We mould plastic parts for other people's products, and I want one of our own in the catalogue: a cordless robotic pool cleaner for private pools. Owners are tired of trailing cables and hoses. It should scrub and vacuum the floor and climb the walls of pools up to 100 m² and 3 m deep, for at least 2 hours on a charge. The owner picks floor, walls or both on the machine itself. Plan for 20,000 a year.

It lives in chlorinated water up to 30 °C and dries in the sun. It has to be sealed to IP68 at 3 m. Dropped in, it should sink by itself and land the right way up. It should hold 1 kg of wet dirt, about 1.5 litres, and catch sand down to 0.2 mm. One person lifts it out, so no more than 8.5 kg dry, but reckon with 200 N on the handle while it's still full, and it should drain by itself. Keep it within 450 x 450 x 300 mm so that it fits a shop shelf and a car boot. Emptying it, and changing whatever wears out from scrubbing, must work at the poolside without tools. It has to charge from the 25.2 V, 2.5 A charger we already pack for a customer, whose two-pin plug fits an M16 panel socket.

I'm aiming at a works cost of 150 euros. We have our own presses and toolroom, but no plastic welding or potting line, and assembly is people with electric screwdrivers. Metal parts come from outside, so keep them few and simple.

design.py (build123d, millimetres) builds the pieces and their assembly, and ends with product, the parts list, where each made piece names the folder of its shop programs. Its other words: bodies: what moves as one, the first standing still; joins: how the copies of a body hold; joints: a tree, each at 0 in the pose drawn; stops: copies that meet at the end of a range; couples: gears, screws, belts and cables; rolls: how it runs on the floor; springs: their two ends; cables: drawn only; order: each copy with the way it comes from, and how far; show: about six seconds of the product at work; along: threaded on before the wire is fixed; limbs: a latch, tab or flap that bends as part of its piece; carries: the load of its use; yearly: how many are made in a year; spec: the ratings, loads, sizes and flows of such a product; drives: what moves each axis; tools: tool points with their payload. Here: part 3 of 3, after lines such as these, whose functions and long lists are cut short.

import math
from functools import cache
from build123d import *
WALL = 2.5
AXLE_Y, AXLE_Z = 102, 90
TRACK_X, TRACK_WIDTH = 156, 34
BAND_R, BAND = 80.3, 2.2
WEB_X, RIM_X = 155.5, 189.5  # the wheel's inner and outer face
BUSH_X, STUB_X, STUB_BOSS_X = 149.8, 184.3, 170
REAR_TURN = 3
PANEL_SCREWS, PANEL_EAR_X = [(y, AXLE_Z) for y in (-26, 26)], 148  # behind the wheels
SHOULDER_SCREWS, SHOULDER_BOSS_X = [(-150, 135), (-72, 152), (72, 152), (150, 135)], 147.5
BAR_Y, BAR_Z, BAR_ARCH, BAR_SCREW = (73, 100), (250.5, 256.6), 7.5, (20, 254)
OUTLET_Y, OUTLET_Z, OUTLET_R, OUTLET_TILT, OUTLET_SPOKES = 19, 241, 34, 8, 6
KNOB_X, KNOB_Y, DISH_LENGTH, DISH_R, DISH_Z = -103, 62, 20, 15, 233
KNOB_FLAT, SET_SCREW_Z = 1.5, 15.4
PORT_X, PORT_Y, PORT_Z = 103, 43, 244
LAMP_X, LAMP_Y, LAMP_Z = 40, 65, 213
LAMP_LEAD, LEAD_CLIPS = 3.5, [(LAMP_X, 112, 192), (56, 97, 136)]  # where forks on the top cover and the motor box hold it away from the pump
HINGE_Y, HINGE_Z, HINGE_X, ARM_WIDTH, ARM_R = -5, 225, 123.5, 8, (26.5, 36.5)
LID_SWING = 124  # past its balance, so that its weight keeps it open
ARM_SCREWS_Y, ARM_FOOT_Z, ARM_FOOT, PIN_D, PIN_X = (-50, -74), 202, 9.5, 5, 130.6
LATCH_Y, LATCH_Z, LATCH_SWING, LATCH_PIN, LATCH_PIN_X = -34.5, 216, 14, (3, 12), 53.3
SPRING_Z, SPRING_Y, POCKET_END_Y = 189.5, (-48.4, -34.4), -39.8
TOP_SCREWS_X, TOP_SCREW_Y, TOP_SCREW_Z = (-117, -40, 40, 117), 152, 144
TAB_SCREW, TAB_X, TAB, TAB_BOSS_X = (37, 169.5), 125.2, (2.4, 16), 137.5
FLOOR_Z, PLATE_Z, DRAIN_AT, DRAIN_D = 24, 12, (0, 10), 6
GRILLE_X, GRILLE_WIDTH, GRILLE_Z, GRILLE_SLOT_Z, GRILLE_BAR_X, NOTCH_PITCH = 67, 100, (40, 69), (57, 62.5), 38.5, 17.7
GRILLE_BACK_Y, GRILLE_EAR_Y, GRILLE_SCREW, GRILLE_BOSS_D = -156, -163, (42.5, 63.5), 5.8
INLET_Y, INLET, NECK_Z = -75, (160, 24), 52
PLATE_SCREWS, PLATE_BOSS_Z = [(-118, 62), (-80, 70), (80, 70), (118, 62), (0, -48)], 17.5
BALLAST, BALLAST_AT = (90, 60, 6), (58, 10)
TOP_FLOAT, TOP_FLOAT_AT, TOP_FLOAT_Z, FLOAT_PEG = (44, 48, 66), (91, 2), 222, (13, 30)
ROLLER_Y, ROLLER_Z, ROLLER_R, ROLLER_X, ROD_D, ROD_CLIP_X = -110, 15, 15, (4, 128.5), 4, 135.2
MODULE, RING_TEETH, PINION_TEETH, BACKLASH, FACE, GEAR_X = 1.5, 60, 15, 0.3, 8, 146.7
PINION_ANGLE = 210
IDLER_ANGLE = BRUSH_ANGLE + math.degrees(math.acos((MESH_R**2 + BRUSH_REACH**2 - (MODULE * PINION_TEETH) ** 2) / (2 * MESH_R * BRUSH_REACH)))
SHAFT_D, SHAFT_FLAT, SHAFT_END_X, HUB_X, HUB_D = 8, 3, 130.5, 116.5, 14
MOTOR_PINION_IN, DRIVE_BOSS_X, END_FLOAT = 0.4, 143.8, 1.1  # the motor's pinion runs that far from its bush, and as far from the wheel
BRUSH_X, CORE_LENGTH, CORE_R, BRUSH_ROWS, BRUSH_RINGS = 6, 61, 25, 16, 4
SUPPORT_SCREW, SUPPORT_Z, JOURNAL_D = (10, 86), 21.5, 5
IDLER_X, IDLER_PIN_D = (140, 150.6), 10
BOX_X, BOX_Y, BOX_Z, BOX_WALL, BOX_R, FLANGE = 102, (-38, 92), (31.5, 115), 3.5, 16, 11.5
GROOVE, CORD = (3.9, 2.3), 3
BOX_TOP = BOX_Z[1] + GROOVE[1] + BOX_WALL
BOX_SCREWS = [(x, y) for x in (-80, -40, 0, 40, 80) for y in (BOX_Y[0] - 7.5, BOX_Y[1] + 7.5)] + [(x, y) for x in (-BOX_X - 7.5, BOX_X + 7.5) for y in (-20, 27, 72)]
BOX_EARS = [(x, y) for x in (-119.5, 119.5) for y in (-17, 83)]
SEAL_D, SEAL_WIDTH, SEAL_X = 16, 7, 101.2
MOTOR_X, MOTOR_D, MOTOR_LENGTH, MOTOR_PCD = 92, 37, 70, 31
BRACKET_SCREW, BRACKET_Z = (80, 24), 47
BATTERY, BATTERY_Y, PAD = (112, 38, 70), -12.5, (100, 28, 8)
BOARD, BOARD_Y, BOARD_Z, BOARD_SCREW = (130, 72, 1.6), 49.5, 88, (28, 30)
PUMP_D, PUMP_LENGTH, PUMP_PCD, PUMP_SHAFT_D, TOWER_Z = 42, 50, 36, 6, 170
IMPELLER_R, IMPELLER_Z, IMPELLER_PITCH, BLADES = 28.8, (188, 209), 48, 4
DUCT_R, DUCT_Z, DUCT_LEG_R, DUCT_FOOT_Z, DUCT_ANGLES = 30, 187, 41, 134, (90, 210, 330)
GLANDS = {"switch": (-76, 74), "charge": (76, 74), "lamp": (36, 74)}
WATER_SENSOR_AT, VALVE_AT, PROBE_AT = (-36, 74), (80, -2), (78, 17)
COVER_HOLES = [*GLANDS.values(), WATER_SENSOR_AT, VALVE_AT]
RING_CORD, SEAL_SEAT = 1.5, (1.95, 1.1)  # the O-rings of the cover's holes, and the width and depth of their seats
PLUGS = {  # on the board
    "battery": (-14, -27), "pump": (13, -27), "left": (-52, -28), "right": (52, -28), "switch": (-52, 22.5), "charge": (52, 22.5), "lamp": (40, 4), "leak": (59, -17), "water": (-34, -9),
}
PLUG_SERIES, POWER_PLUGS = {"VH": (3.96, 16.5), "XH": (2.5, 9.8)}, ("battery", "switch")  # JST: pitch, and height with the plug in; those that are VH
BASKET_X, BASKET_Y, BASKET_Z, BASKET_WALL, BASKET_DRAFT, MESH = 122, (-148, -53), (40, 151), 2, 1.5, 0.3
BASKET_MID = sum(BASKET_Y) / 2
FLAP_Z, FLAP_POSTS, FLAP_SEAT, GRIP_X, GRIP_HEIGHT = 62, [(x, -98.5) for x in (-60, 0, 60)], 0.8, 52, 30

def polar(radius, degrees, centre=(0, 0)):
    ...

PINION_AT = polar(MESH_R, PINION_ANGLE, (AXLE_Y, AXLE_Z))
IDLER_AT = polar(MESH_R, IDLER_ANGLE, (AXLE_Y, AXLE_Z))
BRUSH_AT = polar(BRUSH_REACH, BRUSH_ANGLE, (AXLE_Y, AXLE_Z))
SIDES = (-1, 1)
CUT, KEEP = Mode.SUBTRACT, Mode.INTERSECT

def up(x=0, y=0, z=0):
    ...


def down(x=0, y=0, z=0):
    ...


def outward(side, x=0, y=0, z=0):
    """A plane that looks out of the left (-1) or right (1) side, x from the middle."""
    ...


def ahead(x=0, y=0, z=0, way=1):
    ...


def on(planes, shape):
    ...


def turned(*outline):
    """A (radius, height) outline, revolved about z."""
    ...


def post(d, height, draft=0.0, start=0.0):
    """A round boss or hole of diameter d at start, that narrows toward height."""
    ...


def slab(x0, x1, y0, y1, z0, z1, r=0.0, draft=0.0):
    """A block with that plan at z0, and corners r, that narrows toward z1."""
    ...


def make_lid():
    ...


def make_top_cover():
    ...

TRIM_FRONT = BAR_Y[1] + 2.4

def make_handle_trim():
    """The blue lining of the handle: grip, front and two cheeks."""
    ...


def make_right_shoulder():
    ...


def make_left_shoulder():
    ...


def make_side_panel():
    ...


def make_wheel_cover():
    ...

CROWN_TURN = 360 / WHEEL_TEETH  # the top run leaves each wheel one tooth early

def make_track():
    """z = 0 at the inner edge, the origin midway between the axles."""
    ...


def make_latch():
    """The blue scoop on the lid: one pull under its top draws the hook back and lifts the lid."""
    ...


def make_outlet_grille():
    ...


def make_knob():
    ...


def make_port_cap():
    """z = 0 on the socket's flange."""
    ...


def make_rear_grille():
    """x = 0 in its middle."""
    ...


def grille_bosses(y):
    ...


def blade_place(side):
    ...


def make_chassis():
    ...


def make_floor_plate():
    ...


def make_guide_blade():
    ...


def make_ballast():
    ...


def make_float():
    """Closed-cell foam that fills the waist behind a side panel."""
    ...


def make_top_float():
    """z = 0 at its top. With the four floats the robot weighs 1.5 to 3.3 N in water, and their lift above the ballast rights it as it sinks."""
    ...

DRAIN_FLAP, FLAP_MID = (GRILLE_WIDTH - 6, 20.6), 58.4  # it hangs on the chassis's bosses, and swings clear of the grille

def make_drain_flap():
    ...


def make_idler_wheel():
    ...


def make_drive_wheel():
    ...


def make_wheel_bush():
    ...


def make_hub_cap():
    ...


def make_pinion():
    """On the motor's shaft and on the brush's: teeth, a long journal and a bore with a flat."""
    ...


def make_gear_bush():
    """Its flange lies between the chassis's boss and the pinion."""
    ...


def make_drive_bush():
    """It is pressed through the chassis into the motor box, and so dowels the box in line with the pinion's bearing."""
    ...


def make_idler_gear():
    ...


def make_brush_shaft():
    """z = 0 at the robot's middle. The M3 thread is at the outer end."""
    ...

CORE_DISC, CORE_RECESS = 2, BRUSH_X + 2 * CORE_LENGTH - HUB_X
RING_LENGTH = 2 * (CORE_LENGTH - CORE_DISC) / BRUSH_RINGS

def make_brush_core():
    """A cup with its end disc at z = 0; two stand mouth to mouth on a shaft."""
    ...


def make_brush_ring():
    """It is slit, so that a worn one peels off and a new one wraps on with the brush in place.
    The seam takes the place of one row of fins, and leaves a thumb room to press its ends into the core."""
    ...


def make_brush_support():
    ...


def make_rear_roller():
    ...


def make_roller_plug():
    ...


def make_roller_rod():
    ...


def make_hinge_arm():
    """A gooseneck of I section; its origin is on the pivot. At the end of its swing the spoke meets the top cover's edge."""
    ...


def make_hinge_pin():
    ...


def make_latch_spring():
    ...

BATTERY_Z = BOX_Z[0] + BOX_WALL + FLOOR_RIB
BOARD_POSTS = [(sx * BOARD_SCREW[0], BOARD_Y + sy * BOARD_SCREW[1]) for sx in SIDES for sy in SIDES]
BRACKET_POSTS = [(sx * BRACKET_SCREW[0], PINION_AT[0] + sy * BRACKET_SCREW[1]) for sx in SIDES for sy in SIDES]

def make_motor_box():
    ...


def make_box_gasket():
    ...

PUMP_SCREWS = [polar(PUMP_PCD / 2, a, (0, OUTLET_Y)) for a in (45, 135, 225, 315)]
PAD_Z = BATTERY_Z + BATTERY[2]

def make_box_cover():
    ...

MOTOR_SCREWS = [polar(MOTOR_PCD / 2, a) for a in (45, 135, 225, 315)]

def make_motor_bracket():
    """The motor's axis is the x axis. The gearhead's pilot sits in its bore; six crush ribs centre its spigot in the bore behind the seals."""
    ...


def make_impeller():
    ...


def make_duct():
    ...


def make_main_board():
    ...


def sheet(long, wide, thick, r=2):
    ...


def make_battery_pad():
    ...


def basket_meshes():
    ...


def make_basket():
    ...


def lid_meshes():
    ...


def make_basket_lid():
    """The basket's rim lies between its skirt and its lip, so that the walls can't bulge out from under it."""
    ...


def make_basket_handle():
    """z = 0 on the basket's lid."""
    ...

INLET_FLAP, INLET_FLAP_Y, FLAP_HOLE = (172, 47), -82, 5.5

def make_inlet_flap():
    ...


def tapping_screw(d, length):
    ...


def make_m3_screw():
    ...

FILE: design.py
def socket_screw(key, *outline):
    """An outline that ends on top of the head, with a hexagon socket there."""
    with BuildPart() as screw:
        add(turned(*outline))
        with BuildSketch(up(z=outline[-1][1])):
            RegularPolygon(key / 2, 6, major_radius=False)
        extrude(amount=-1.2, mode=CUT)
    return screw.part


def make_countersunk_screw():
    return socket_screw(2, (0, -8), (1.2, -8), (1.5, -7.7), (1.5, -1.86), (3.36, 0), (0, 0))


def make_flange_screw():
    return socket_screw(2, (0, -10), (1.2, -10), (1.5, -9.7), (1.5, 0), (5, 0), (5, 1), (4.4, 1.6), (0, 1.6))


def make_set_screw():
    return socket_screw(1.5, (0, -6), (1, -6), (1.5, -5.5), (1.5, -0.3), (1.2, 0), (0, 0))


def nut(d, flats, high):
    with BuildPart() as part:
        with BuildSketch():
            RegularPolygon(flats / 2, 6, major_radius=False)
            Circle(d / 2, mode=CUT)
        extrude(amount=high)
    return part.part


def washer(hole, d, thick):
    return turned((hole / 2, 0), (d / 2, 0), (d / 2, thick), (hole / 2, thick))


def o_ring(bore, cord):
    with BuildPart() as ring:
        Torus((bore + cord) / 2, cord / 2)
    return ring.part


def make_e_clip():
    with BuildPart() as clip:
        with BuildSketch():
            Circle(3.5)
            Circle(1.6, mode=CUT)
            Polygon((0, -1.35), (4, -1.9), (4, 1.9), (0, 1.35), align=None, mode=CUT)
        extrude(amount=0.6)
    return clip.part


def make_latch_pin():
    r, long = LATCH_PIN[0] / 2, LATCH_PIN[1]
    return turned((0, 0), (r - 0.3, 0), (r, 0.3), (r, long - 0.3), (r - 0.3, long), (0, long))  # the ridges of its outer half, 3.25 across, are left off


def lip_seal(shaft):
    r, outer = shaft / 2, SEAL_D / 2 + 0.15
    return turned((r + 0.4, 0), (outer - 0.4, 0), (outer, 0.5), (outer, SEAL_WIDTH), (outer - 1.3, SEAL_WIDTH), (outer - 1.3, 1.5), (r + 1.3, 1.5), (r + 1.5, 5.5), (r + 0.5, 5.5), (r - 0.15, 4.5), (r + 0.4, 2.5))


def tapped(planes, depth):
    return on(planes, post(3, -depth, start=0.5))


def make_gearmotor():
    """z = 0 at its face, 37 across with four M3 on a circle of 31. Both motors' shafts are supplied to length, with flat and tapped end."""
    with BuildPart() as case:
        add(turned((SHAFT_D / 2 + 0.05, 2), (6, 2), (6, 0), (MOTOR_D / 2, 0), (MOTOR_D / 2, -28), (MOTOR_D / 2 - 0.5, -28.5), (MOTOR_D / 2 - 0.5, 2 - MOTOR_LENGTH), (MOTOR_D / 2 - 2, -MOTOR_LENGTH), (0, -MOTOR_LENGTH), (0, -20), (SHAFT_D / 2 + 0.05, -20)))
        add(tapped([up(*at) for at in MOTOR_SCREWS], 7), mode=CUT)
    return case.part


def motor_shaft(d, flat, flat_from, end):
    with BuildPart() as shaft:
        add(turned((0, -19.9), (d / 2, -19.9), (d / 2, end - 0.5), (d / 2 - 0.5, end), (0, end)))
        add([slab(flat, d, -d, d, flat_from, end + 1), *tapped([up(z=end)], 10)], mode=CUT)
    return shaft.part


def make_pump_motor():
    """z = 0 at its face, 42 across with four M3 on a circle of 36."""
    with BuildPart() as case:
        add(turned((PUMP_SHAFT_D / 2 + 0.05, 0), (PUMP_D / 2 - 1, 0), (PUMP_D / 2, -1), (PUMP_D / 2, 2 - PUMP_LENGTH), (PUMP_D / 2 - 2, -PUMP_LENGTH), (0, -PUMP_LENGTH), (0, -20), (PUMP_SHAFT_D / 2 + 0.05, -20)))
        add(tapped([up(x, y - OUTLET_Y) for x, y in PUMP_SCREWS], 8), mode=CUT)
    return case.part


def make_battery():
    with BuildPart() as pack:
        add(sheet(*BATTERY, 9))
        fillet(pack.edges().group_by(Axis.Z)[-1], 1.5)
    return pack.part


def make_desiccant():
    with BuildPart() as bag:
        add(sheet(28, 30, 10, 5))
        fillet(bag.edges().group_by(Axis.Z)[-1], 4)
    return bag.part


def m12_fitting(bore, *top):
    """An M12 stud under a flange of 19 and a hexagon of 15; z = 0 under the flange."""
    with BuildPart() as fitting:
        add(turned((bore / 2, -8), (6, -8), (6, 0), (9.5, 0), (9.5, 1.5), (6, 1.5), (6, 5.5), *top))
        add(Pos(0, 0, 1.5) * nut(11, 15, 3.5))
    return fitting.part


def make_gland():
    return m12_fitting(5.6, (8.3, 5.5), (8.3, 16), (6, 22), (2.8, 22))


def make_relief_valve():
    return m12_fitting(0, (7, 5.5), (7, 9), (5, 10), (0, 10))


def make_water_sensor():
    with BuildPart() as sensor:
        add(m12_fitting(0, (6, 9), (0, 9)))
        add(on([up(s * 3.5, 0, 9) for s in SIDES], post(2, 8)))
    return sensor.part


def make_leak_probe():
    return sheet(24, 10, 3, 1)


def make_switch():
    """z = 0 on the panel's upper face."""
    return turned((3.05, 6.5), (5, 6.5), (5, -WALL), (11, -WALL), (11, -22), (0, -22), (0, -15), (6, -15), (6, -12), (3.05, -12))


def make_switch_shaft():
    with BuildPart() as shaft:
        add([post(6, 17, start=-14.9), post(11.8, -12.1, start=-14.9)])
        add(slab(-4, 4, KNOB_FLAT, 4, 7.5, 19), mode=CUT)
    return shaft.part


def make_socket():
    """z = 0 on the panel's upper face."""
    with BuildPart() as socket:
        add(turned((0, -20), (7, -20), (7, -12), (8, -12), (8, 0), (13.5, 0), (13.5, 5), (12.5, 6), (9.65, 6), (9.65, 9.5), (9.95, 10.3), (9.95, 10.8), (9.4, 12.5), (9.2, 20), (7.5, 20), (7.5, 8), (0, 8)))
        add(on([up(s * 3, 0, 8) for s in SIDES], post(2, 8)))
    return socket.part


def make_lamp():
    return turned((0, -16), (3.4, -16), (3.4, -12), (4, -12), (4, 0), (5.5, 0), (5.5, 1), (3, 2.2), (0, 2.8))


# ---------------------------------------------------------------- where the pieces stand
def mesh_turn(direction, mate_turn, mate_teeth):
    """The turn of a pinion that lies in that direction from its mate."""
    return direction + 180 + 180 / PINION_TEETH + (direction - mate_turn) * mate_teeth / PINION_TEETH


PINION_TURN, IDLER_TURN = mesh_turn(PINION_ANGLE, 0, RING_TEETH), mesh_turn(IDLER_ANGLE, 0, RING_TEETH)
BRUSH_TURN = mesh_turn(math.degrees(math.atan2(BRUSH_AT[1] - IDLER_AT[1], BRUSH_AT[0] - IDLER_AT[0])), IDLER_TURN, PINION_TEETH)
BRUSH_TURN += 7 * 360 / PINION_TEETH
SEAM_TURN = BRUSH_TURN + 180
FRONT, REAR, ROLLER_AT = (AXLE_Y, AXLE_Z), (-AXLE_Y, AXLE_Z), (ROLLER_Y, ROLLER_Z)
PUMP_Z, MOTOR_SHAFT = TOWER_Z - BOX_WALL, SHAFT_END_X - MOTOR_PINION_IN - MOTOR_X


def axial(side, at, x=0, turn=0, flip=False):
    """On an axis across the robot, x from the middle; flip turns the piece end for end."""
    return outward(side, x, *at).location * Rot(0, 0, side * turn) * Rot(180 * flip, 0, 0)


def sides(*args, **words):
    return [axial(side, *args, **words) for side in SIDES]


def half_turns(place=Location()):
    """A piece of the right side: turned round for the left."""
    return [place * Rot(0, 0, 180), place]


def at_each(points, z, plane=up):
    return [plane(*point, z).location for point in points]


# Where the heads of the screws bear, by what they hold
SCREWS = {
    "Screw 3.5x13": {
        "brackets": at_each(BRACKET_POSTS, BRACKET_Z + 3),
        "box": at_each(BOX_SCREWS, BOX_TOP),
        "duct": at_each([polar(DUCT_LEG_R, a, (0, OUTLET_Y)) for a in DUCT_ANGLES], DUCT_FOOT_Z + WALL),
        "ears": at_each(BOX_EARS, BOX_Z[1]),
        "grip": at_each([(side * GRIP_X, BASKET_MID) for side in SIDES], BASKET_Z[1], down),
        "top": at_each([(x, TOP_SCREW_Y) for x in TOP_SCREWS_X], TOP_SCREW_Z + WALL),
        "plate": at_each(PLATE_SCREWS, PLATE_BOSS_Z - 2.3, down),
        "idlers": sides(IDLER_AT, IDLER_X[1] + 1),
        "tabs": sides(TAB_SCREW, TAB_BOSS_X),
        "panels": [axial(side, at, PANEL_EAR_X + WALL) for side in SIDES for at in PANEL_SCREWS],
        "shoulders": [axial(side, at, SHOULDER_BOSS_X + WALL) for side in SIDES for at in SHOULDER_SCREWS],
    },
    "Screw 3.5x19": {"arms": at_each([(side * HINGE_X, y) for side in SIDES for y in ARM_SCREWS_Y], ARM_FOOT_Z - ARM_FOOT, down)},
    "Screw 3.5x9.5": {"support": at_each([(side * SUPPORT_SCREW[0], SUPPORT_SCREW[1]) for side in SIDES], SUPPORT_Z - WALL, down)},
    "Screw 2.9x9.5": {
        "board": at_each(BOARD_POSTS, BOARD_Z + BOARD[2]),
        "trim": [ahead(side * BAR_SCREW[0], TRIM_FRONT, BAR_SCREW[1]).location for side in SIDES],
        "flap": at_each(FLAP_POSTS, FLAP_Z + FLAP_SEAT + 0.8),
        "grilles": [plane.location * Rot(180, 0, 0) for plane in grille_bosses(GRILLE_EAR_Y - 2)],
    },
    "Screw 4.2x16": {"hubs": [axial(side, at, STUB_BOSS_X + WALL) for side in SIDES for at in (FRONT, REAR)]},
    "Flange screw M3x10": {"pump": at_each(PUMP_SCREWS, TOWER_Z)},
    "Screw M3x10": {  # each has a locking patch; the shafts' flats carry the torque
        "impeller": at_each([(0, OUTLET_Y)], IMPELLER_Z[1] + WALL),
        "pinions": [axial(side, at, SHAFT_END_X + WALL - less) for side in SIDES for at, less in ((PINION_AT, MOTOR_PINION_IN), (BRUSH_AT, 0))],
    },
}


def screwed(name, screw):
    return [place * screw for places in SCREWS[name].values() for place in places]


def placed(places, piece):
    return [place * piece for place in places]


if __name__ == "__main__":
    axles = [(side, at, turn) for side in SIDES for at, turn in ((FRONT, 0), (REAR, REAR_TURN * CROWN_TURN))]
    gears = [(side, *place) for side in SIDES for place in ((PINION_AT, -MOTOR_PINION_IN, PINION_TURN), (BRUSH_AT, 0, BRUSH_TURN))]
    brush_end = BRUSH_X + 2 * CORE_LENGTH
    assembly = Compound(children=[
        Location() * make_chassis(),  # Chassis-1
        Location() * make_floor_plate(),  # Floor plate-1
        *placed([Pos(0, 0, PLATE_Z + WALL) * blade_place(side) for side in SIDES], make_guide_blade()),  # Guide blade
        *placed([Pos(side * BALLAST_AT[0], BALLAST_AT[1], PLATE_Z + WALL) for side in SIDES], make_ballast()),  # Ballast
        *placed(half_turns(), make_float()),  # Float
        *placed([Pos(side * TOP_FLOAT_AT[0], TOP_FLOAT_AT[1], TOP_FLOAT_Z) for side in SIDES], make_top_float()),  # Top float
        *placed([Pos(side * GRILLE_X, 0, 0) for side in SIDES], make_rear_grille()),  # Rear grille
        *placed([ahead(side * GRILLE_X, GRILLE_BACK_Y, FLAP_MID, -1).location for side in SIDES], make_drain_flap()),  # Drain flap
        *placed(half_turns(), make_side_panel()),  # Side panel
        Location() * make_left_shoulder(),  # Left shoulder-1
        Location() * make_right_shoulder(),  # Right shoulder-1
        Location() * make_top_cover(),  # Top cover-1
        Location() * make_handle_trim(),  # Handle trim-1
        Pos(0, OUTLET_Y, 0) * make_outlet_grille(),  # Outlet grille-1
        Pos(KNOB_X, KNOB_Y, DISH_Z) * make_knob(),  # Knob-1
        ahead(KNOB_X, KNOB_Y + KNOB_FLAT + 6, DISH_Z + SET_SCREW_Z).location * make_set_screw(),  # Set screw-1
        Pos(KNOB_X, KNOB_Y, DISH_Z) * make_switch(),  # Switch-1
        Pos(KNOB_X, KNOB_Y, DISH_Z) * make_switch_shaft(),  # Switch shaft-1
        Pos(KNOB_X, KNOB_Y, DISH_Z) * nut(10, 16, 5),  # Switch nut-1
        Pos(PORT_X, PORT_Y, PORT_Z) * make_socket(),  # Charging socket-1
        Pos(PORT_X, PORT_Y, PORT_Z - WALL - 4) * nut(16, 19, 4),  # Socket nut-1
        Pos(PORT_X, PORT_Y, PORT_Z + 6) * make_port_cap(),  # Port cap-1
        Pos(LAMP_X, LAMP_Y, LAMP_Z) * make_lamp(),  # Status lamp-1
        Pos(LAMP_X, LAMP_Y, LAMP_Z - 8) * nut(8, 10, 3),  # Lamp nut-1
        Location() * make_latch(),  # Latch-1
        *placed(sides((LATCH_Y, LATCH_Z), LATCH_PIN_X), make_latch_pin()),  # Latch pin
        ahead(0, SPRING_Y[0], SPRING_Z).location * make_latch_spring(),  # Latch spring-1
        Location() * make_lid(),  # Lid-1
        *placed([Pos(side * HINGE_X, HINGE_Y, HINGE_Z) for side in SIDES], make_hinge_arm()),  # Hinge arm
        *placed(sides((HINGE_Y, HINGE_Z), PIN_X), make_hinge_pin()),  # Hinge pin
        *placed([turn * outward(1, TRACK_X, 0, AXLE_Z).location for turn in half_turns()], make_track()),  # Track
        *placed(sides(FRONT), make_drive_wheel()),  # Drive wheel
        *placed(sides(REAR, 0, REAR_TURN * CROWN_TURN), make_idler_wheel()),  # Idler wheel
        *placed([axial(side, at, 0, turn) for side, at, turn in axles], make_wheel_bush()),  # Wheel bush
        *placed([axial(side, at) for side, at, _ in axles], make_hub_cap()),  # Hub cap
        *placed([axial(side, at, RIM_X, turn) for side, at, turn in axles], make_wheel_cover()),  # Wheel cover
        *placed([axial(*gear) for gear in gears], make_pinion()),  # Pinion
        *placed(sides(PINION_AT), make_drive_bush()),  # Drive bush
        *placed(sides(BRUSH_AT), make_gear_bush()),  # Gear bush
        *placed(sides(IDLER_AT, 0, IDLER_TURN), make_idler_gear()),  # Idler gear
        *placed(sides(IDLER_AT, IDLER_X[1]), washer(4.3, 12, 1)),  # Idler washer
        *placed(sides(BRUSH_AT, 0, BRUSH_TURN), make_brush_shaft()),  # Brush shaft
        *placed([axial(side, BRUSH_AT, x, SEAM_TURN, x > BRUSH_X) for side in SIDES for x in (BRUSH_X, brush_end)], make_brush_core()),  # Brush core
        *placed([axial(side, BRUSH_AT, BRUSH_X + CORE_DISC + (k + k // 2) * RING_LENGTH, SEAM_TURN, k // 2) for side in SIDES for k in range(BRUSH_RINGS)], make_brush_ring()),  # Brush ring
        Location() * make_brush_support(),  # Brush support-1
        *placed(sides(ROLLER_AT, ROLLER_X[0]), make_rear_roller()),  # Rear roller
        *placed([axial(side, ROLLER_AT, x, 0, x > ROLLER_X[0]) for side in SIDES for x in ROLLER_X], make_roller_plug()),  # Roller plug
        axial(1, ROLLER_AT) * make_roller_rod(),  # Roller rod-1

        *placed(sides(ROLLER_AT, ROD_CLIP_X + 0.05, -90), make_e_clip()),  # E-clip
        Location() * make_motor_box(),  # Motor box-1
        Pos(0, sum(BOX_Y) / 2, BOX_Z[1] + GROOVE[1] / 2) * make_box_gasket(),  # Box gasket-1
        Location() * make_box_cover(),  # Box cover-1
        *placed(half_turns(Pos(0, *PINION_AT)), make_motor_bracket()),  # Motor bracket
        *placed(sides(PINION_AT, MOTOR_X), make_gearmotor()),  # Gearmotor
        *placed(sides(PINION_AT, MOTOR_X, PINION_TURN), motor_shaft(SHAFT_D, SHAFT_FLAT, HUB_X - 0.9 - MOTOR_X, MOTOR_SHAFT)),  # Gearmotor shaft
        *placed([axial(side, PINION_AT, MOTOR_X + 3) * Pos(*at) for side in SIDES for at in MOTOR_SCREWS], make_countersunk_screw()),  # Screw M3x8
        *placed([axial(side, PINION_AT, SEAL_X + k * SEAL_WIDTH) for side in SIDES for k in (0, 1)], lip_seal(SHAFT_D)),  # Drive seal
        Pos(0, OUTLET_Y, PUMP_Z) * make_pump_motor(),  # Pump motor-1
        Pos(0, OUTLET_Y, PUMP_Z) * motor_shaft(PUMP_SHAFT_D, 2.5, IMPELLER_Z[0] - 0.5 - PUMP_Z, IMPELLER_Z[1] - PUMP_Z),  # Pump shaft-1
        *placed([Pos(0, OUTLET_Y, TOWER_Z + k * SEAL_WIDTH) for k in (0, 1)], lip_seal(PUMP_SHAFT_D)),  # Pump seal
        *placed(at_each(PUMP_SCREWS, TOWER_Z - SEAL_SEAT[1] / 2), o_ring(3, RING_CORD)),  # Screw seal
        Pos(0, OUTLET_Y, 0) * make_impeller(),  # Impeller-1
        Pos(0, OUTLET_Y, 0) * make_duct(),  # Duct-1
        *placed(at_each(GLANDS.values(), BOX_TOP), make_gland()),  # Gland
        Pos(*WATER_SENSOR_AT, BOX_TOP) * make_water_sensor(),  # Water sensor-1
        Pos(*VALVE_AT, BOX_TOP) * make_relief_valve(),  # Relief valve-1
        *placed(at_each(COVER_HOLES, BOX_TOP - SEAL_SEAT[1] / 2), o_ring(12, RING_CORD)),  # Gland seal
        *placed(at_each(COVER_HOLES, BOX_TOP - BOX_WALL - 4), nut(12, 15, 4)),  # Gland nut
        Pos(0, BATTERY_Y, BATTERY_Z) * make_battery(),  # Battery-1
        Pos(0, BATTERY_Y - 4, PAD_Z) * make_battery_pad(),  # Battery pad-1
        Pos(-76, BATTERY_Y, BOX_Z[0] + BOX_WALL) * make_desiccant(),  # Desiccant-1
        Pos(*PROBE_AT, BOX_Z[0] + BOX_WALL) * make_leak_probe(),  # Leak probe-1
        Pos(0, BOARD_Y, BOARD_Z) * make_main_board(),  # Main board-1
        Location() * make_basket(),  # Basket-1
        *basket_meshes()[:2],  # Long mesh
        *basket_meshes()[2:],  # End mesh
        Pos(0, INLET_FLAP_Y, FLAP_Z) * make_inlet_flap(),  # Inlet flap-1
        *placed(at_each(FLAP_POSTS, FLAP_Z + FLAP_SEAT), washer(3.2, 9, 0.8)),  # Flap washer
        Location() * make_basket_lid(),  # Basket lid-1
        *lid_meshes(),  # Lid mesh
        Pos(0, BASKET_MID, BASKET_Z[1] + 2) * make_basket_handle(),  # Basket handle-1
        *screwed("Screw 3.5x13", tapping_screw(3.5, 13)),  # Screw 3.5x13
        *screwed("Screw 3.5x19", tapping_screw(3.5, 19)),  # Screw 3.5x19
        *screwed("Screw 3.5x9.5", tapping_screw(3.5, 9.5)),  # Screw 3.5x9.5
        *screwed("Screw 2.9x9.5", tapping_screw(2.9, 9.5)),  # Screw 2.9x9.5
        *screwed("Screw 4.2x16", tapping_screw(4.2, 16)),  # Screw 4.2x16
        *screwed("Screw M3x10", make_m3_screw()),  # Screw M3x10
        *screwed("Flange screw M3x10", make_flange_screw()),  # Flange screw M3x10
    ])


# ---------------------------------------------------------------- the product
UP, DOWN, FORWARD, BACK = (0, 0, 1), (0, 0, -1), (0, 1, 0), (0, -1, 0)
HANDS = {1: ("left", (-1, 0, 0), (1, 0, 0)), 2: ("right", (1, 0, 0), (-1, 0, 0))}  # copy number: name, outward, inward


def copies(name, *numbers):
    return [f"{name}-{n}" for n in numbers]


def share(name, hand, each):
    """The copies on the left (1) or the right (2)."""
    return copies(name, *range((hand - 1) * each + 1, hand * each + 1))


def screws(use, hand=None):
    name = next(name for name, uses in SCREWS.items() if use in uses)
    uses = [u for u, places in SCREWS[name].items() for _ in places]
    found = [f"{name}-{k + 1}" for k, u in enumerate(uses) if u == use]
    return found[(hand - 1) * len(found) // 2 : hand * len(found) // 2] if hand else found


def put(names, way=None, travel=40, **more):
    step = {"put": [names] if isinstance(names, str) else names, **more}
    return {**step, "from": way, "travel": travel} if way else step


def group(name, *steps):
    return {"group": name, "steps": list(steps)}


def made(name, material, finish):
    return {name: {"folder": name.lower().replace(" ", "_"), "material": material, "finish": finish}}


def thread(d, pitch, start, end, male=False):
    return {"male": male, "d": d, "pitch": pitch, "from": start, "to": end}


def hinge(name, point, axis=(-1, 0, 0), **more):
    return {"name": name, "type": "hinge", "on": "frame", "moves": name, "at": point, "axis": axis, **more}


def cable(d, colour, *stations):
    return {"d": d, "finish": f"{colour} plastic", "through": [["frame", *station] for station in stations]}


def series(name):
    return "VH" if name in POWER_PLUGS else "XH"


def plug(name, aside=0):
    """The top of a plug on the main board, and the pin under it."""
    x, y, z = PLUGS[name][0] + aside, BOARD_Y + PLUGS[name][1], BOARD_Z + BOARD[2]
    return [((x, y, z + PLUG_SERIES[series(name)][1]), DOWN), ((x, y, z + 1), DOWN)]


def into_plug(name, aside, way, r):
    """A lead that comes along that way, and bends down into its plug."""
    (x, y, z), _ = plug(name, aside)[0]
    return [((x - r * way[0], y - r * way[1], z + r), way), *plug(name, aside)]


def pins(name, ways):
    return [(k - (ways - 1) / 2) * PLUG_SERIES[series(name)][0] for k in range(ways)]


def through_gland(name):
    return [((*GLANDS[name], BOX_TOP + 24), DOWN), ((*GLANDS[name], BOX_TOP - 8), DOWN)]


def looped_lead(name, out, inward):
    """A loop over the brush's hood; the jacket ends in the gland."""
    side = out[0]
    return [((side * 108, 88, 188), FORWARD), ((side * 86, 116, 180), inward), ((side * 66, 96, 172), BACK), *through_gland(name)]


def cores(name, colours, inward):
    """From the gland, single cores run on in a loop to their plug."""
    (x, y), leads = GLANDS[name], []
    for k, (colour, aside) in enumerate(zip(colours, pins(name, len(colours)))):
        start, spread, end = polar(1.4, 360 * k / len(colours), (x, y)), x - aside / 2, into_plug(name, aside, FORWARD, 5.5)
        (end_x, _, end_z), _ = end[0]
        loop = [((spread, y - 14, 102), BACK), (((spread + end_x) / 2, y - 18 - abs(spread - end_x) / 2, (102 + end_z) / 2), inward), ((end_x, y - 16, end_z), FORWARD)]
        leads.append(cable(1.6, colour, ((*start, BOX_TOP - 8), DOWN), *loop, *end))
    return leads


def pump_lead(aside):
    end, x = into_plug("pump", aside, BACK, 6), -4 - aside
    (end_x, _, end_z), _ = end[0]
    turn = [((x, 52, 110), FORWARD), (((x + end_x) / 2, 52 + (end_x - x) / 2, 108), HANDS[2][1]), ((end_x, 52, end_z), BACK)]
    return [((x, 28, PUMP_Z - PUMP_LENGTH), DOWN), ((x, 34.5, 110), FORWARD), *turn, *end]


BLACK, GLOSS, WHITE, BLUE = "#2b2b2d plastic", "#1b1b1c plastic", "#ecebe8 plastic", "#0e96cf plastic"
GEARMOTOR = "brushless gear motor 37 mm, 24 V 12 W, 36:1, 0.55 N m at 104 rpm, built-in driver with three Hall sensors, 8 mm stainless shaft"
PUMP_MOTOR = "brushless motor 42 mm, 24 V 35 W, 0.12 N m at 2800 rpm, 6 mm stainless shaft"
SWITCH = "rotary switch IP68, 2 poles, off and 3 modes with detents, 30 V 5 A, with sealing washer and sealed plug"
A4 = {"finish": "stainless steel", "material": "stainless steel 316"}
M12 = {"finish": "grey plastic", "material": "PA6", "threads": [thread(12, 1.5, (0, 0, -8), (0, 0, 0), True)]}
FLAP_ROOT = FLAP_POSTS[0][1] + 5.5  # it bends just clear of its washers
LIFTED_FULL = {"on": "Top cover-1", "newtons": 200, "way": UP, "at": (0, sum(BAR_Y) / 2, BAR_Z[0])}  # by its handle, full of water
RUN = 500
RUN_TURN = round(math.degrees(RUN / (BAND_R + BAND / 2)))
BASKET = ["Basket-1", *copies("Long mesh", 1, 2), *copies("End mesh", 1, 2)]
BASKET_LID = ["Basket lid-1", *copies("Lid mesh", 1, 2)]

bodies = {
    "frame": ["Chassis-1"],
    "impeller": ["Impeller-1", "Pump shaft-1", *screws("impeller")],
    "lid": ["Lid-1", *copies("Hinge arm", 1, 2), *copies("Latch pin", 1, 2), *screws("arms")],
    "latch": ["Latch-1"],
    "knob": ["Knob-1", "Switch shaft-1", "Set screw-1"],
    "basket": [*BASKET, *BASKET_LID, "Inlet flap-1", *share("Flap washer", 1, 3), *screws("flap"), "Basket handle-1", *screws("grip")],
}
joints = [
    hinge("impeller", (0, OUTLET_Y, IMPELLER_Z[0]), DOWN),
    hinge("lid", (0, HINGE_Y, HINGE_Z), range=[0, LID_SWING], after={"latch": LATCH_SWING - 1}, holds_by="hand"),
    hinge("latch", (0, LATCH_Y, LATCH_Z), on="lid", range=[0, LATCH_SWING]),
    hinge("knob", (KNOB_X, KNOB_Y, DISH_Z), UP, range=[0, 90], holds_by=["Switch-1", "Switch shaft-1"]),
    {"name": "basket", "type": "slide", "on": "frame", "moves": "basket", "at": (0, INLET_Y, BASKET_Z[0]), "axis": UP, "range": [0, 130], "after": {"latch": LATCH_SWING - 1, "lid": LID_SWING}, "comes_out": True, "holds_by": "hand"},
]
joins = [
    ["Outlet grille-1", "Top cover-1", "snap"], ["Port cap-1", "Charging socket-1", "snap"],
    ["Basket lid-1", "Basket-1", "snap"], ["Desiccant-1", "Motor box-1", "glue"], ["Leak probe-1", "Motor box-1", "glue"], ["Battery pad-1", "Battery-1", "glue"],
    *[[mesh, frame[0], "overmould"] for frame in (BASKET, BASKET_LID) for mesh in frame[1:]],
    *[[copy, host, "press"] for name, count, host in (("Latch pin", 2, "Lid-1"), ("Gear bush", 2, "Chassis-1"), ("Drive bush", 2, "Chassis-1"), ("Drive bush", 2, "Motor box-1"), ("Drive seal", 4, "Motor box-1"), ("Pump seal", 2, "Box cover-1"), ("Top float", 2, "Top cover-1")) for copy in share(name, 1, count)],
]
couples, drives, motor_steps, brush_steps, roller_steps, side_steps = [], [], [], [], [], []
for n, (hand, out, inward) in HANDS.items():
    wheels, idler, shaft, roller, track = [f"Drive wheel-{n}", f"Idler wheel-{n}"], f"Idler gear-{n}", f"Brush shaft-{n}", f"Rear roller-{n}", f"Track-{n}"
    bushes, covers, pinions, drums, plugs, seals = (share(name, n, 2) for name in ("Wheel bush", "Wheel cover", "Pinion", "Brush core", "Roller plug", "Drive seal"))
    rings, motor, side = share("Brush ring", n, BRUSH_RINGS), [f"Gearmotor-{n}", f"Gearmotor shaft-{n}"], out[0]
    for name, at, x, members in (
        ("wheel", FRONT, STUB_BOSS_X, [wheels[0], bushes[0], covers[0]]),
        ("idler wheel", REAR, STUB_BOSS_X, [wheels[1], bushes[1], covers[1]]),
        ("pinion", PINION_AT, SHAFT_END_X, [pinions[0], motor[1], screws("pinions", n)[0]]),
        ("idler gear", IDLER_AT, GEAR_X, [idler]),
        ("brush", BRUSH_AT, SHAFT_END_X, [pinions[1], shaft, *drums, *rings, screws("pinions", n)[1]]),
        ("roller", ROLLER_AT, sum(ROLLER_X) / 2, [roller, *plugs]),
    ):
        bodies[f"{hand} {name}"] = members
        joints.append(hinge(f"{hand} {name}", (side * x, *at)))
    # These are light fits: keys and flats carry the torque, and flanges and neighbours shut each piece in along its axis.
    joins += [[*pair, "press"] for pair in [*zip(bushes, wheels), *[(core, shaft) for core in drums], *[(ring, drums[k // 2]) for k, ring in enumerate(rings)], *[(end, roller) for end in plugs], (f"Float-{n}", f"Side panel-{n}")]]
    joins += [[*pair, "snap"] for pair in zip(covers, wheels)]
    couples += [
        {"follows": f"{hand} pinion", "drive": f"{hand} wheel", "ratio": -RING_TEETH / PINION_TEETH, "between": [pinions[0], wheels[0]]},
        {"follows": f"{hand} idler gear", "drive": f"{hand} wheel", "ratio": -RING_TEETH / PINION_TEETH, "between": [idler, wheels[0]]},
        {"follows": f"{hand} brush", "drive": f"{hand} idler gear", "ratio": -1, "between": [pinions[1], idler]},
        {"follows": f"{hand} idler wheel", "drive": f"{hand} wheel", "between": wheels[::-1], "belt": track},
    ]
    drives.append({"joint": f"{hand} wheel", "by": motor, "rated": 2, "peak": 4, "speed": 156})
    motor_steps += [
        put(seals[0], out), put(seals[1], out),
        group(f"{hand} motor", put(f"Motor bracket-{n}"), put(motor, inward, 50), put(share("Screw M3x8", n, 4), out)),
        put(f"@{hand} motor", path=[(-side * 35, 0, 0), (0, 0, 100)]), put(screws("brackets", n), UP, 90),
    ]
    brush_steps += [
        group(f"{hand} brush", put(shaft), put(drums[0], inward, 70), *[put(ring, out, 130) for ring in rings], put(drums[1], out, 130)),
        put(f"@{hand} brush", out),
    ]
    roller_steps += [group(f"{hand} roller", put(roller), put(plugs[0], inward), put(plugs[1], out)), put(f"@{hand} roller", DOWN)]
    side_steps += [
        put(f"E-clip-{n}", UP, 12), put(f"Gear bush-{n}", out, 60), put(pinions, out, 80), put(screws("pinions", n), out, 70), put(idler, out, 60), put(f"Idler washer-{n}", out, 50), put(screws("idlers", n), out, 60),
        put(f"{hand.capitalize()} shoulder-1", out, 60), put(screws("shoulders", n), out, 60), put(screws("tabs", n), out, 60),
        group(f"{hand} panel", put(f"Side panel-{n}"), put(f"Float-{n}", inward, 45)), put(f"@{hand} panel", out, 60), put(screws("panels", n), out, 60),
        *[step for wheel, bush in zip(wheels, bushes) for step in (group(wheel.lower(), put(wheel), put(bush, inward)), put("@" + wheel.lower(), out, 60))],
        put(share("Hub cap", n, 2), out), put(screws("hubs", n), out), put(track, out, 45), put(covers, out),
    ]

product = {
    "name": "Cordless robotic pool cleaner",
    "yearly": 20000,
    "pieces": {
        **made("Chassis", "ABS", BLACK), **made("Floor plate", "ABS", BLACK), **made("Guide blade", "TPE", BLACK),
        **made("Ballast", "stainless steel 316", "stainless steel"), **made("Float", "foam", "black foam"), **made("Top float", "foam", "black foam"),
        **made("Rear grille", "ABS", BLACK), **made("Drain flap", "silicone", "black rubber"), **made("Side panel", "ASA", "#66656d plastic"),
        **made("Left shoulder", "ASA", WHITE), **made("Right shoulder", "ASA", WHITE), **made("Top cover", "ASA", GLOSS),
        **made("Handle trim", "ASA", BLUE), **made("Outlet grille", "ASA", GLOSS), **made("Knob", "ASA", GLOSS), **made("Port cap", "TPE", WHITE),
        **made("Latch", "ASA", BLUE), **made("Latch spring", "stainless steel 316", "stainless steel"),
        **made("Lid", "ASA", GLOSS), **made("Hinge arm", "PA6-GF30", BLACK), **made("Hinge pin", "stainless steel 316", "stainless steel"),
        **made("Track", "TPU", "#b4b5b1 plastic"), **made("Drive wheel", "acetal (POM)", BLACK), **made("Idler wheel", "acetal (POM)", BLACK),
        **made("Wheel bush", "acetal (POM)", WHITE), **made("Hub cap", "ABS", BLACK), **made("Wheel cover", "ASA", "#4f4e52 plastic"),
        **made("Pinion", "acetal (POM)", WHITE), **made("Gear bush", "HDPE", WHITE), **made("Drive bush", "HDPE", WHITE), **made("Idler gear", "acetal (POM)", WHITE),
        **made("Brush shaft", "stainless steel 316", "stainless steel"), **made("Brush core", "ABS", WHITE), **made("Brush ring", "TPE", BLACK),  # the rings are Shore 55 A
        **made("Brush support", "acetal (POM)", BLACK), **made("Rear roller", "TPE", GLOSS), **made("Roller plug", "acetal (POM)", BLACK),
        **made("Roller rod", "stainless steel 316", "stainless steel"),
        **made("Motor box", "PC-ABS", BLACK), **made("Box gasket", "silicone", "#c8452c rubber"), **made("Box cover", "PC-ABS", BLACK),
        **made("Motor bracket", "PA6-GF30", "grey plastic"), **made("Impeller", "PP-GF30", BLACK), **made("Duct", "PP-GF30", BLACK),
        **made("Battery pad", "foam", "dark grey foam"), **made("Main board", "FR4", "green plastic"),
        **made("Basket", "PP", WHITE), **made("Basket lid", "PP", WHITE), **made("Basket handle", "PP", WHITE), **made("Inlet flap", "silicone", "#d8d8d4 rubber"),
        **made("Long mesh", "fabric", "light grey fabric"), **made("End mesh", "fabric", "light grey fabric"), **made("Lid mesh", "fabric", "light grey fabric"),  # polyester, 180 micron
        "Gearmotor": {"bought": GEARMOTOR, "finish": "steel", "grams": 315, "threads": [thread(3, 0.5, (*at, 0), (*at, -7)) for at in MOTOR_SCREWS]},
        "Gearmotor shaft": {"bought": GEARMOTOR, "finish": "stainless steel", "material": "stainless steel 316", "grams": 22, "threads": [thread(3, 0.5, (0, 0, MOTOR_SHAFT), (0, 0, MOTOR_SHAFT - 10))]},
        "Pump motor": {"bought": PUMP_MOTOR, "finish": "black paint", "grams": 310, "threads": [thread(3, 0.5, (x, y - OUTLET_Y, 0), (x, y - OUTLET_Y, -8)) for x, y in PUMP_SCREWS]},
        "Pump shaft": {"bought": PUMP_MOTOR, "finish": "stainless steel", "material": "stainless steel 316", "grams": 13, "threads": [thread(3, 0.5, (0, 0, IMPELLER_Z[1] - PUMP_Z), (0, 0, IMPELLER_Z[1] - PUMP_Z - 10))]},
        "Drive seal": {"bought": "rotary lip seal 8x16x7 FKM, greased", "finish": "black rubber", "material": "rubber FKM", "grams": 2},
        "Pump seal": {"bought": "rotary lip seal 6x16x7 FKM, greased", "finish": "black rubber", "material": "rubber FKM", "grams": 2},
        "Battery": {"bought": "lithium-ion battery pack 6S2P 18650, 22.2 V 5.2 Ah, with protection board and thermistor", "finish": "#2a62b8 plastic", "grams": 610},
        "Desiccant": {"bought": "self-adhesive silica gel bag 10 g", "finish": "#c9a36b paint", "grams": 10},
        "Switch": {"bought": SWITCH, "finish": BLACK, "grams": 18, "threads": [thread(10, 0.75, (0, 0, -WALL), (0, 0, 6.5), True)]},
        "Switch shaft": {"bought": SWITCH, "finish": "stainless steel", "grams": 5},
        "Switch nut": {"bought": "ISO4035 M10x0.75", "finish": "stainless steel"},
        "Charging socket": {"bought": "charging socket M16 IP68, 2 gold-plated pins, 30 V 5 A, with O-ring and sealed plug", "finish": WHITE, "material": "PA6", "grams": 12, "threads": [thread(16, 1, (0, 0, -12), (0, 0, 0), True)]},
        "Socket nut": {"bought": "panel nut M16x1", "finish": WHITE, "material": "PA6", "grams": 1, "threads": [thread(16, 1, (0, 0, 0), (0, 0, 4))]},
        "Status lamp": {"bought": "two-colour panel LED 8 mm IP68, potted, 2 V 10 mA, with sealed plug", "finish": "clear", "material": "PC", "grams": 3, "threads": [thread(8, 0.75, (0, 0, -12), (0, 0, 0), True)]},
        "Lamp nut": {"bought": "panel nut M8x0.75", "finish": "grey plastic", "material": "PA6", "grams": 1, "threads": [thread(8, 0.75, (0, 0, 0), (0, 0, 3))]},
        "Gland": {"bought": "cable gland M12x1.5 IP68 with a 19 mm flange, for 3 to 6.5 mm", "grams": 4, **M12},
        "Relief valve": {"bought": "pressure relief valve M12x1.5 IP68, opens outward at 0.3 bar; the box is leak-tested through its hole", "grams": 3, **M12},
        "Water sensor": {"bought": "water sensor M12x1.5 IP68, potted, two stainless electrodes, 3.3 V, with lead and plug", "grams": 5, **M12},
        "Leak probe": {"bought": "self-adhesive leak probe 24 x 10, two gold-plated combs, 3.3 V, with lead and plug", "finish": "green plastic", "material": "FR4", "grams": 2},
        "Gland nut": {"bought": "gland locknut M12x1.5", "finish": "grey plastic", "material": "PA6", "grams": 1, "threads": [thread(12, 1.5, (0, 0, 0), (0, 0, 4))]},
        **{name: {"bought": f"ORING {size}", "material": "rubber EPDM"} for name, size in (("Screw seal", f"3x{RING_CORD}"), ("Gland seal", f"12x{RING_CORD}"))},
        "Latch pin": {"bought": "grooved pin 3 x 12, half length, to ISO 8745", **A4, "grams": 0.7},
        "Idler washer": {"bought": "large washer 4.3 x 12 x 1, to ISO 7093", **A4, "grams": 0.8},
        "Flap washer": {"bought": "large washer 3.2 x 9 x 0.8, to ISO 7093", **A4, "grams": 0.4},
        "Flange screw M3x10": {"bought": "wafer-head screw M3 x 10, head 10, with locking patch, tightened to 0.3 N m", **A4, "grams": 1.4, "threads": [thread(3, 0.5, (0, 0, 0), (0, 0, -10), True)]},
        **{name: {"bought": size, **A4} for name, size in (
            ("E-clip", "DIN6799 3.2"), ("Set screw", "ISO4026 M3x6"), ("Screw M3x8", "ISO10642 M3x8 with locking patch"), ("Screw M3x10", "ISO7045 M3x10 with locking patch"),
            *[(name, name.replace("Screw", "TAPPING")) for name in SCREWS if "M3" not in name])},
    },
    "bodies": bodies,
    "joins": joins,
    "joints": joints,
    "stops": [
        {"joint": "lid", "at": 0, "between": ["Lid-1", "Chassis-1"]},
        {"joint": "lid", "at": LID_SWING, "between": ["Hinge arm-1", "Top cover-1"]},
        {"joint": "latch", "at": 0, "between": ["Latch-1", "Lid-1"]},
        {"joint": "latch", "at": LATCH_SWING, "between": ["Latch-1", "Lid-1"]},
        {"joint": "basket", "at": 0, "between": ["Basket-1", "Chassis-1"]},
    ],
    "couples": couples,
    "drives": drives + [{"joint": "impeller", "by": ["Pump motor-1", "Pump shaft-1"], "rated": 0.12, "peak": 0.2, "speed": 2800 * 6}],
    "tools": [{"on": "Basket-1", "at": (0, BASKET_MID, FLAP_Z), "payload_kg": 1}],
    "limbs": [{"name": "inlet flap", "of": "Inlet flap-1", "box": [(-90, FLAP_ROOT - INLET_FLAP_Y, -1), (90, 30, 2)], "at": (0, FLAP_ROOT, FLAP_Z + 1), "axis": (1, 0, 0), "range": [0, 60]}],
    "rolls": {"along": FORWARD, "wheels": [[f"{hand} roller", f"Rear roller-{n}"] for n, (hand, *_) in HANDS.items()]},
    "springs": [{"copy": "Latch spring-1", "from": ["lid", (0, SPRING_Y[0], SPRING_Z)], "to": ["latch", (0, SPRING_Y[1], SPRING_Z)]}],
    # Rails: 22.2 V, 5 A from the battery through the 5 A fuse and the mode switch, which cuts all drives. 25.2 V, 2.5 A from the
    # charging socket through a transistor, which the controller shuts on a leak, and a diode, which keeps the pins dead.
    # 3.3 V, 0.5 A from the converter, which runs on either, so that the lamp shows the charge with the knob off.
    # Gearmotors (0.7 A, 1.4 peak): each commutates by its own Hall sensors; five cores (supply, return over a shunt, speed, direction, pulses).
    # Pump (1.8 A, 3 peak): driver U6 on the I2C bus, three cores. Mode switch: five cores. Status lamp: three. Water sensor, leak probe: two each.
    # The motors run only while the water sensor is wet, the leak probe dry and the charger out. No lead crosses a joint.
    # A tilt sensor on the board tells the controller when the cleaner is on a wall, where it halves the tracks' speed.
    # Those to the top cover and through the box's cover have loops, so that either cover lifts far enough to reach the plugs.
    "cables": [
        *[cable(2, colour, ((PLUGS["battery"][0] + x, BATTERY_Y + BATTERY[1] / 2 - 1, PAD_Z - 2), FORWARD), *into_plug("battery", x, FORWARD, 6.5)) for colour, x in zip(("red", "black"), pins("battery", 2))],
        *[cable(1.6, colour, *pump_lead(x)) for colour, x in zip(("yellow", "blue", "white"), pins("pump", 3))],
        *[cable(3.5, "black", ((out[0] * 36, PINION_AT[0] - MOTOR_D / 2 + 0.5, PINION_AT[1]), BACK), ((out[0] * 52, 20, 64), out), ((out[0] * 78, 20, 92), UP), *into_plug(hand, 0, inward, 13)) for hand, out, inward in HANDS.values()],
        cable(5.5, "black", ((KNOB_X, KNOB_Y, DISH_Z - 22), DOWN), *looped_lead("switch", *HANDS[1][1:])),
        *cores("switch", ("red", "yellow", "white", "black", "orange"), HANDS[1][2]),
        cable(5.5, "black", ((PORT_X, PORT_Y, PORT_Z - 20), DOWN), *looped_lead("charge", *HANDS[2][1:])),
        *cores("charge", ("red", "black"), HANDS[2][2]),
        cable(
            LAMP_LEAD, "black", ((LAMP_X, LAMP_Y, LAMP_Z - 16), DOWN), ((LAMP_X, 79, 183), FORWARD), (LEAD_CLIPS[0], FORWARD), ((46, 136, 166), DOWN), ((56, 112, LEAD_CLIPS[1][2]), BACK), (LEAD_CLIPS[1], BACK),
            ((57, 79, 150), UP), ((47, 76, 162), HANDS[2][2]), *through_gland("lamp"), ((33, 61, 101), BACK), ((18, 42, 109), BACK), ((29, 30, 111), HANDS[2][1]), *into_plug("lamp", 0, FORWARD, 11.5),
        ),
        cable(2.5, "grey", ((*WATER_SENSOR_AT, BOX_TOP - 8), DOWN), ((-32, 63, 103), BACK), ((-16, 48, 106), BACK), *into_plug("water", 0, HANDS[1][1], 8.5)),
        cable(2.5, "grey", ((PROBE_AT[0] + 9, PROBE_AT[1], BOX_Z[0] + BOX_WALL + 3), UP), ((88, PROBE_AT[1], 86), UP), *into_plug("leak", 0, HANDS[2][2], 8.5)),
        cable(3, "white", ((PORT_X - 5, PORT_Y + 9, PORT_Z + 23), (-0.3, 0.6, 0.7)), ((PORT_X - 7, PORT_Y + 22, PORT_Z + 16), DOWN), ((PORT_X - 4, PORT_Y + 13, PORT_Z + 4), (0.3, -1, 0))),  # the cap's tether, which is moulded with it
    ],
    "order": [
        put("Chassis-1"), put(copies("Drain flap", 1, 2), BACK), put(copies("Rear grille", 1, 2), BACK), put(screws("grilles"), BACK),
        group("brush", put("Brush support-1"), *brush_steps), put("@brush", DOWN, 100), put(screws("support"), DOWN),
        *roller_steps, put("Roller rod-1", HANDS[2][1], 330),
        group("floor", put("Floor plate-1"), put(copies("Guide blade", 1, 2), UP), put(copies("Ballast", 1, 2), UP)), put("@floor", DOWN, 60), put(screws("plate"), DOWN),
        group(
            "motor box", put("Motor box-1"), *motor_steps, put("Battery-1", UP, 100), put("Battery pad-1", UP), put(["Desiccant-1", "Leak probe-1"], UP, 100),
            put("Main board-1", UP), put(screws("board"), UP), put("Box gasket-1", UP),
            group(
                "box cover", put("Box cover-1"), put("Pump seal-1", UP), put("Pump seal-2", UP), put(["Pump motor-1", "Pump shaft-1"], DOWN, 110),
                put(share("Screw seal", 1, 4), UP), put(screws("pump"), UP, 55), put(share("Gland seal", 1, 5), UP),
                put([*share("Gland", 1, 3), "Water sensor-1", "Relief valve-1"], UP), put(share("Gland nut", 1, 5), DOWN),
            ),
            put("@box cover", UP), put(screws("box"), UP), put("Impeller-1", UP), put(screws("impeller"), UP), put("Duct-1", UP, 90), put(screws("duct"), UP, 100),
        ),
        # The drive bushes line the box up with the chassis before its ears are screwed down.
        put("@motor box", UP, 230), *[put(f"Drive bush-{n}", out, 60) for n, (_, out, _) in HANDS.items()], put(screws("ears"), UP, 150),
        group(
            "basket", put(BASKET[1:]), put(BASKET[0], DOWN, 120), put("Inlet flap-1", UP, 100), put(share("Flap washer", 1, 3), UP, 100), put(screws("flap"), UP, 110),
            group("basket lid", put(BASKET_LID[1:]), put(BASKET_LID[0], UP), put("Basket handle-1", UP), put(screws("grip"), DOWN)), put("@basket lid", UP),
        ),
        put("@basket", UP, 210),
        group(
            "top cover", put("Top cover-1"), put("Handle trim-1", FORWARD, 70), put(screws("trim"), FORWARD), put("Outlet grille-1", UP), put("Status lamp-1", UP), put("Lamp nut-1", DOWN), put(copies("Top float", 1, 2), DOWN),
            put(["Switch-1", "Switch shaft-1"], DOWN, 60), put("Switch nut-1", UP), put("Knob-1", UP), put("Set screw-1", FORWARD, 15), put("Charging socket-1", UP), put("Socket nut-1", DOWN), put("Port cap-1", UP),
            group(
                "lid", put("Lid-1"), put(copies("Hinge arm", 1, 2), DOWN), put(screws("arms"), DOWN),
                put("Latch spring-1", FORWARD), put("Latch-1", FORWARD), *[put(f"Latch pin-{n}", out, 90) for n, (_, out, _) in HANDS.items()],
            ),
            put("@lid", path=[(0, -8, -2), (0, 0, -90)]), *[put(f"Hinge pin-{n}", out) for n, (_, out, _) in HANDS.items()],
        ),
        # In service, these four screws and the two behind the tracks free the top cover with the lid, and lay the motor box bare.
        put("@top cover", UP, 170), put(screws("top"), UP, 70),
        *side_steps,
    ],
    "show": [
        {"move": {"knob": 30}, "seconds": 0.5},
        {"move": {"roll": RUN, "left wheel": RUN_TURN, "right wheel": RUN_TURN, "impeller": 3600}, "seconds": 2.5, "steady": True},
        {"move": {"knob": 0, "latch": LATCH_SWING - 1}, "seconds": 0.5},
        {"move": {"lid": LID_SWING}, "seconds": 1.2},
        {"move": {"latch": 0, "basket": 110}, "seconds": 1.2},
    ],
    "carries": [{"on": ["Basket-1"], "newtons": 10}],
    "spec": {"grams": 7500, "size": [393, 384, 268], "volts": 22.2, "watts": 50, "ip": 68, "run_hours": 2, "loads": [LIFTED_FULL]},
}
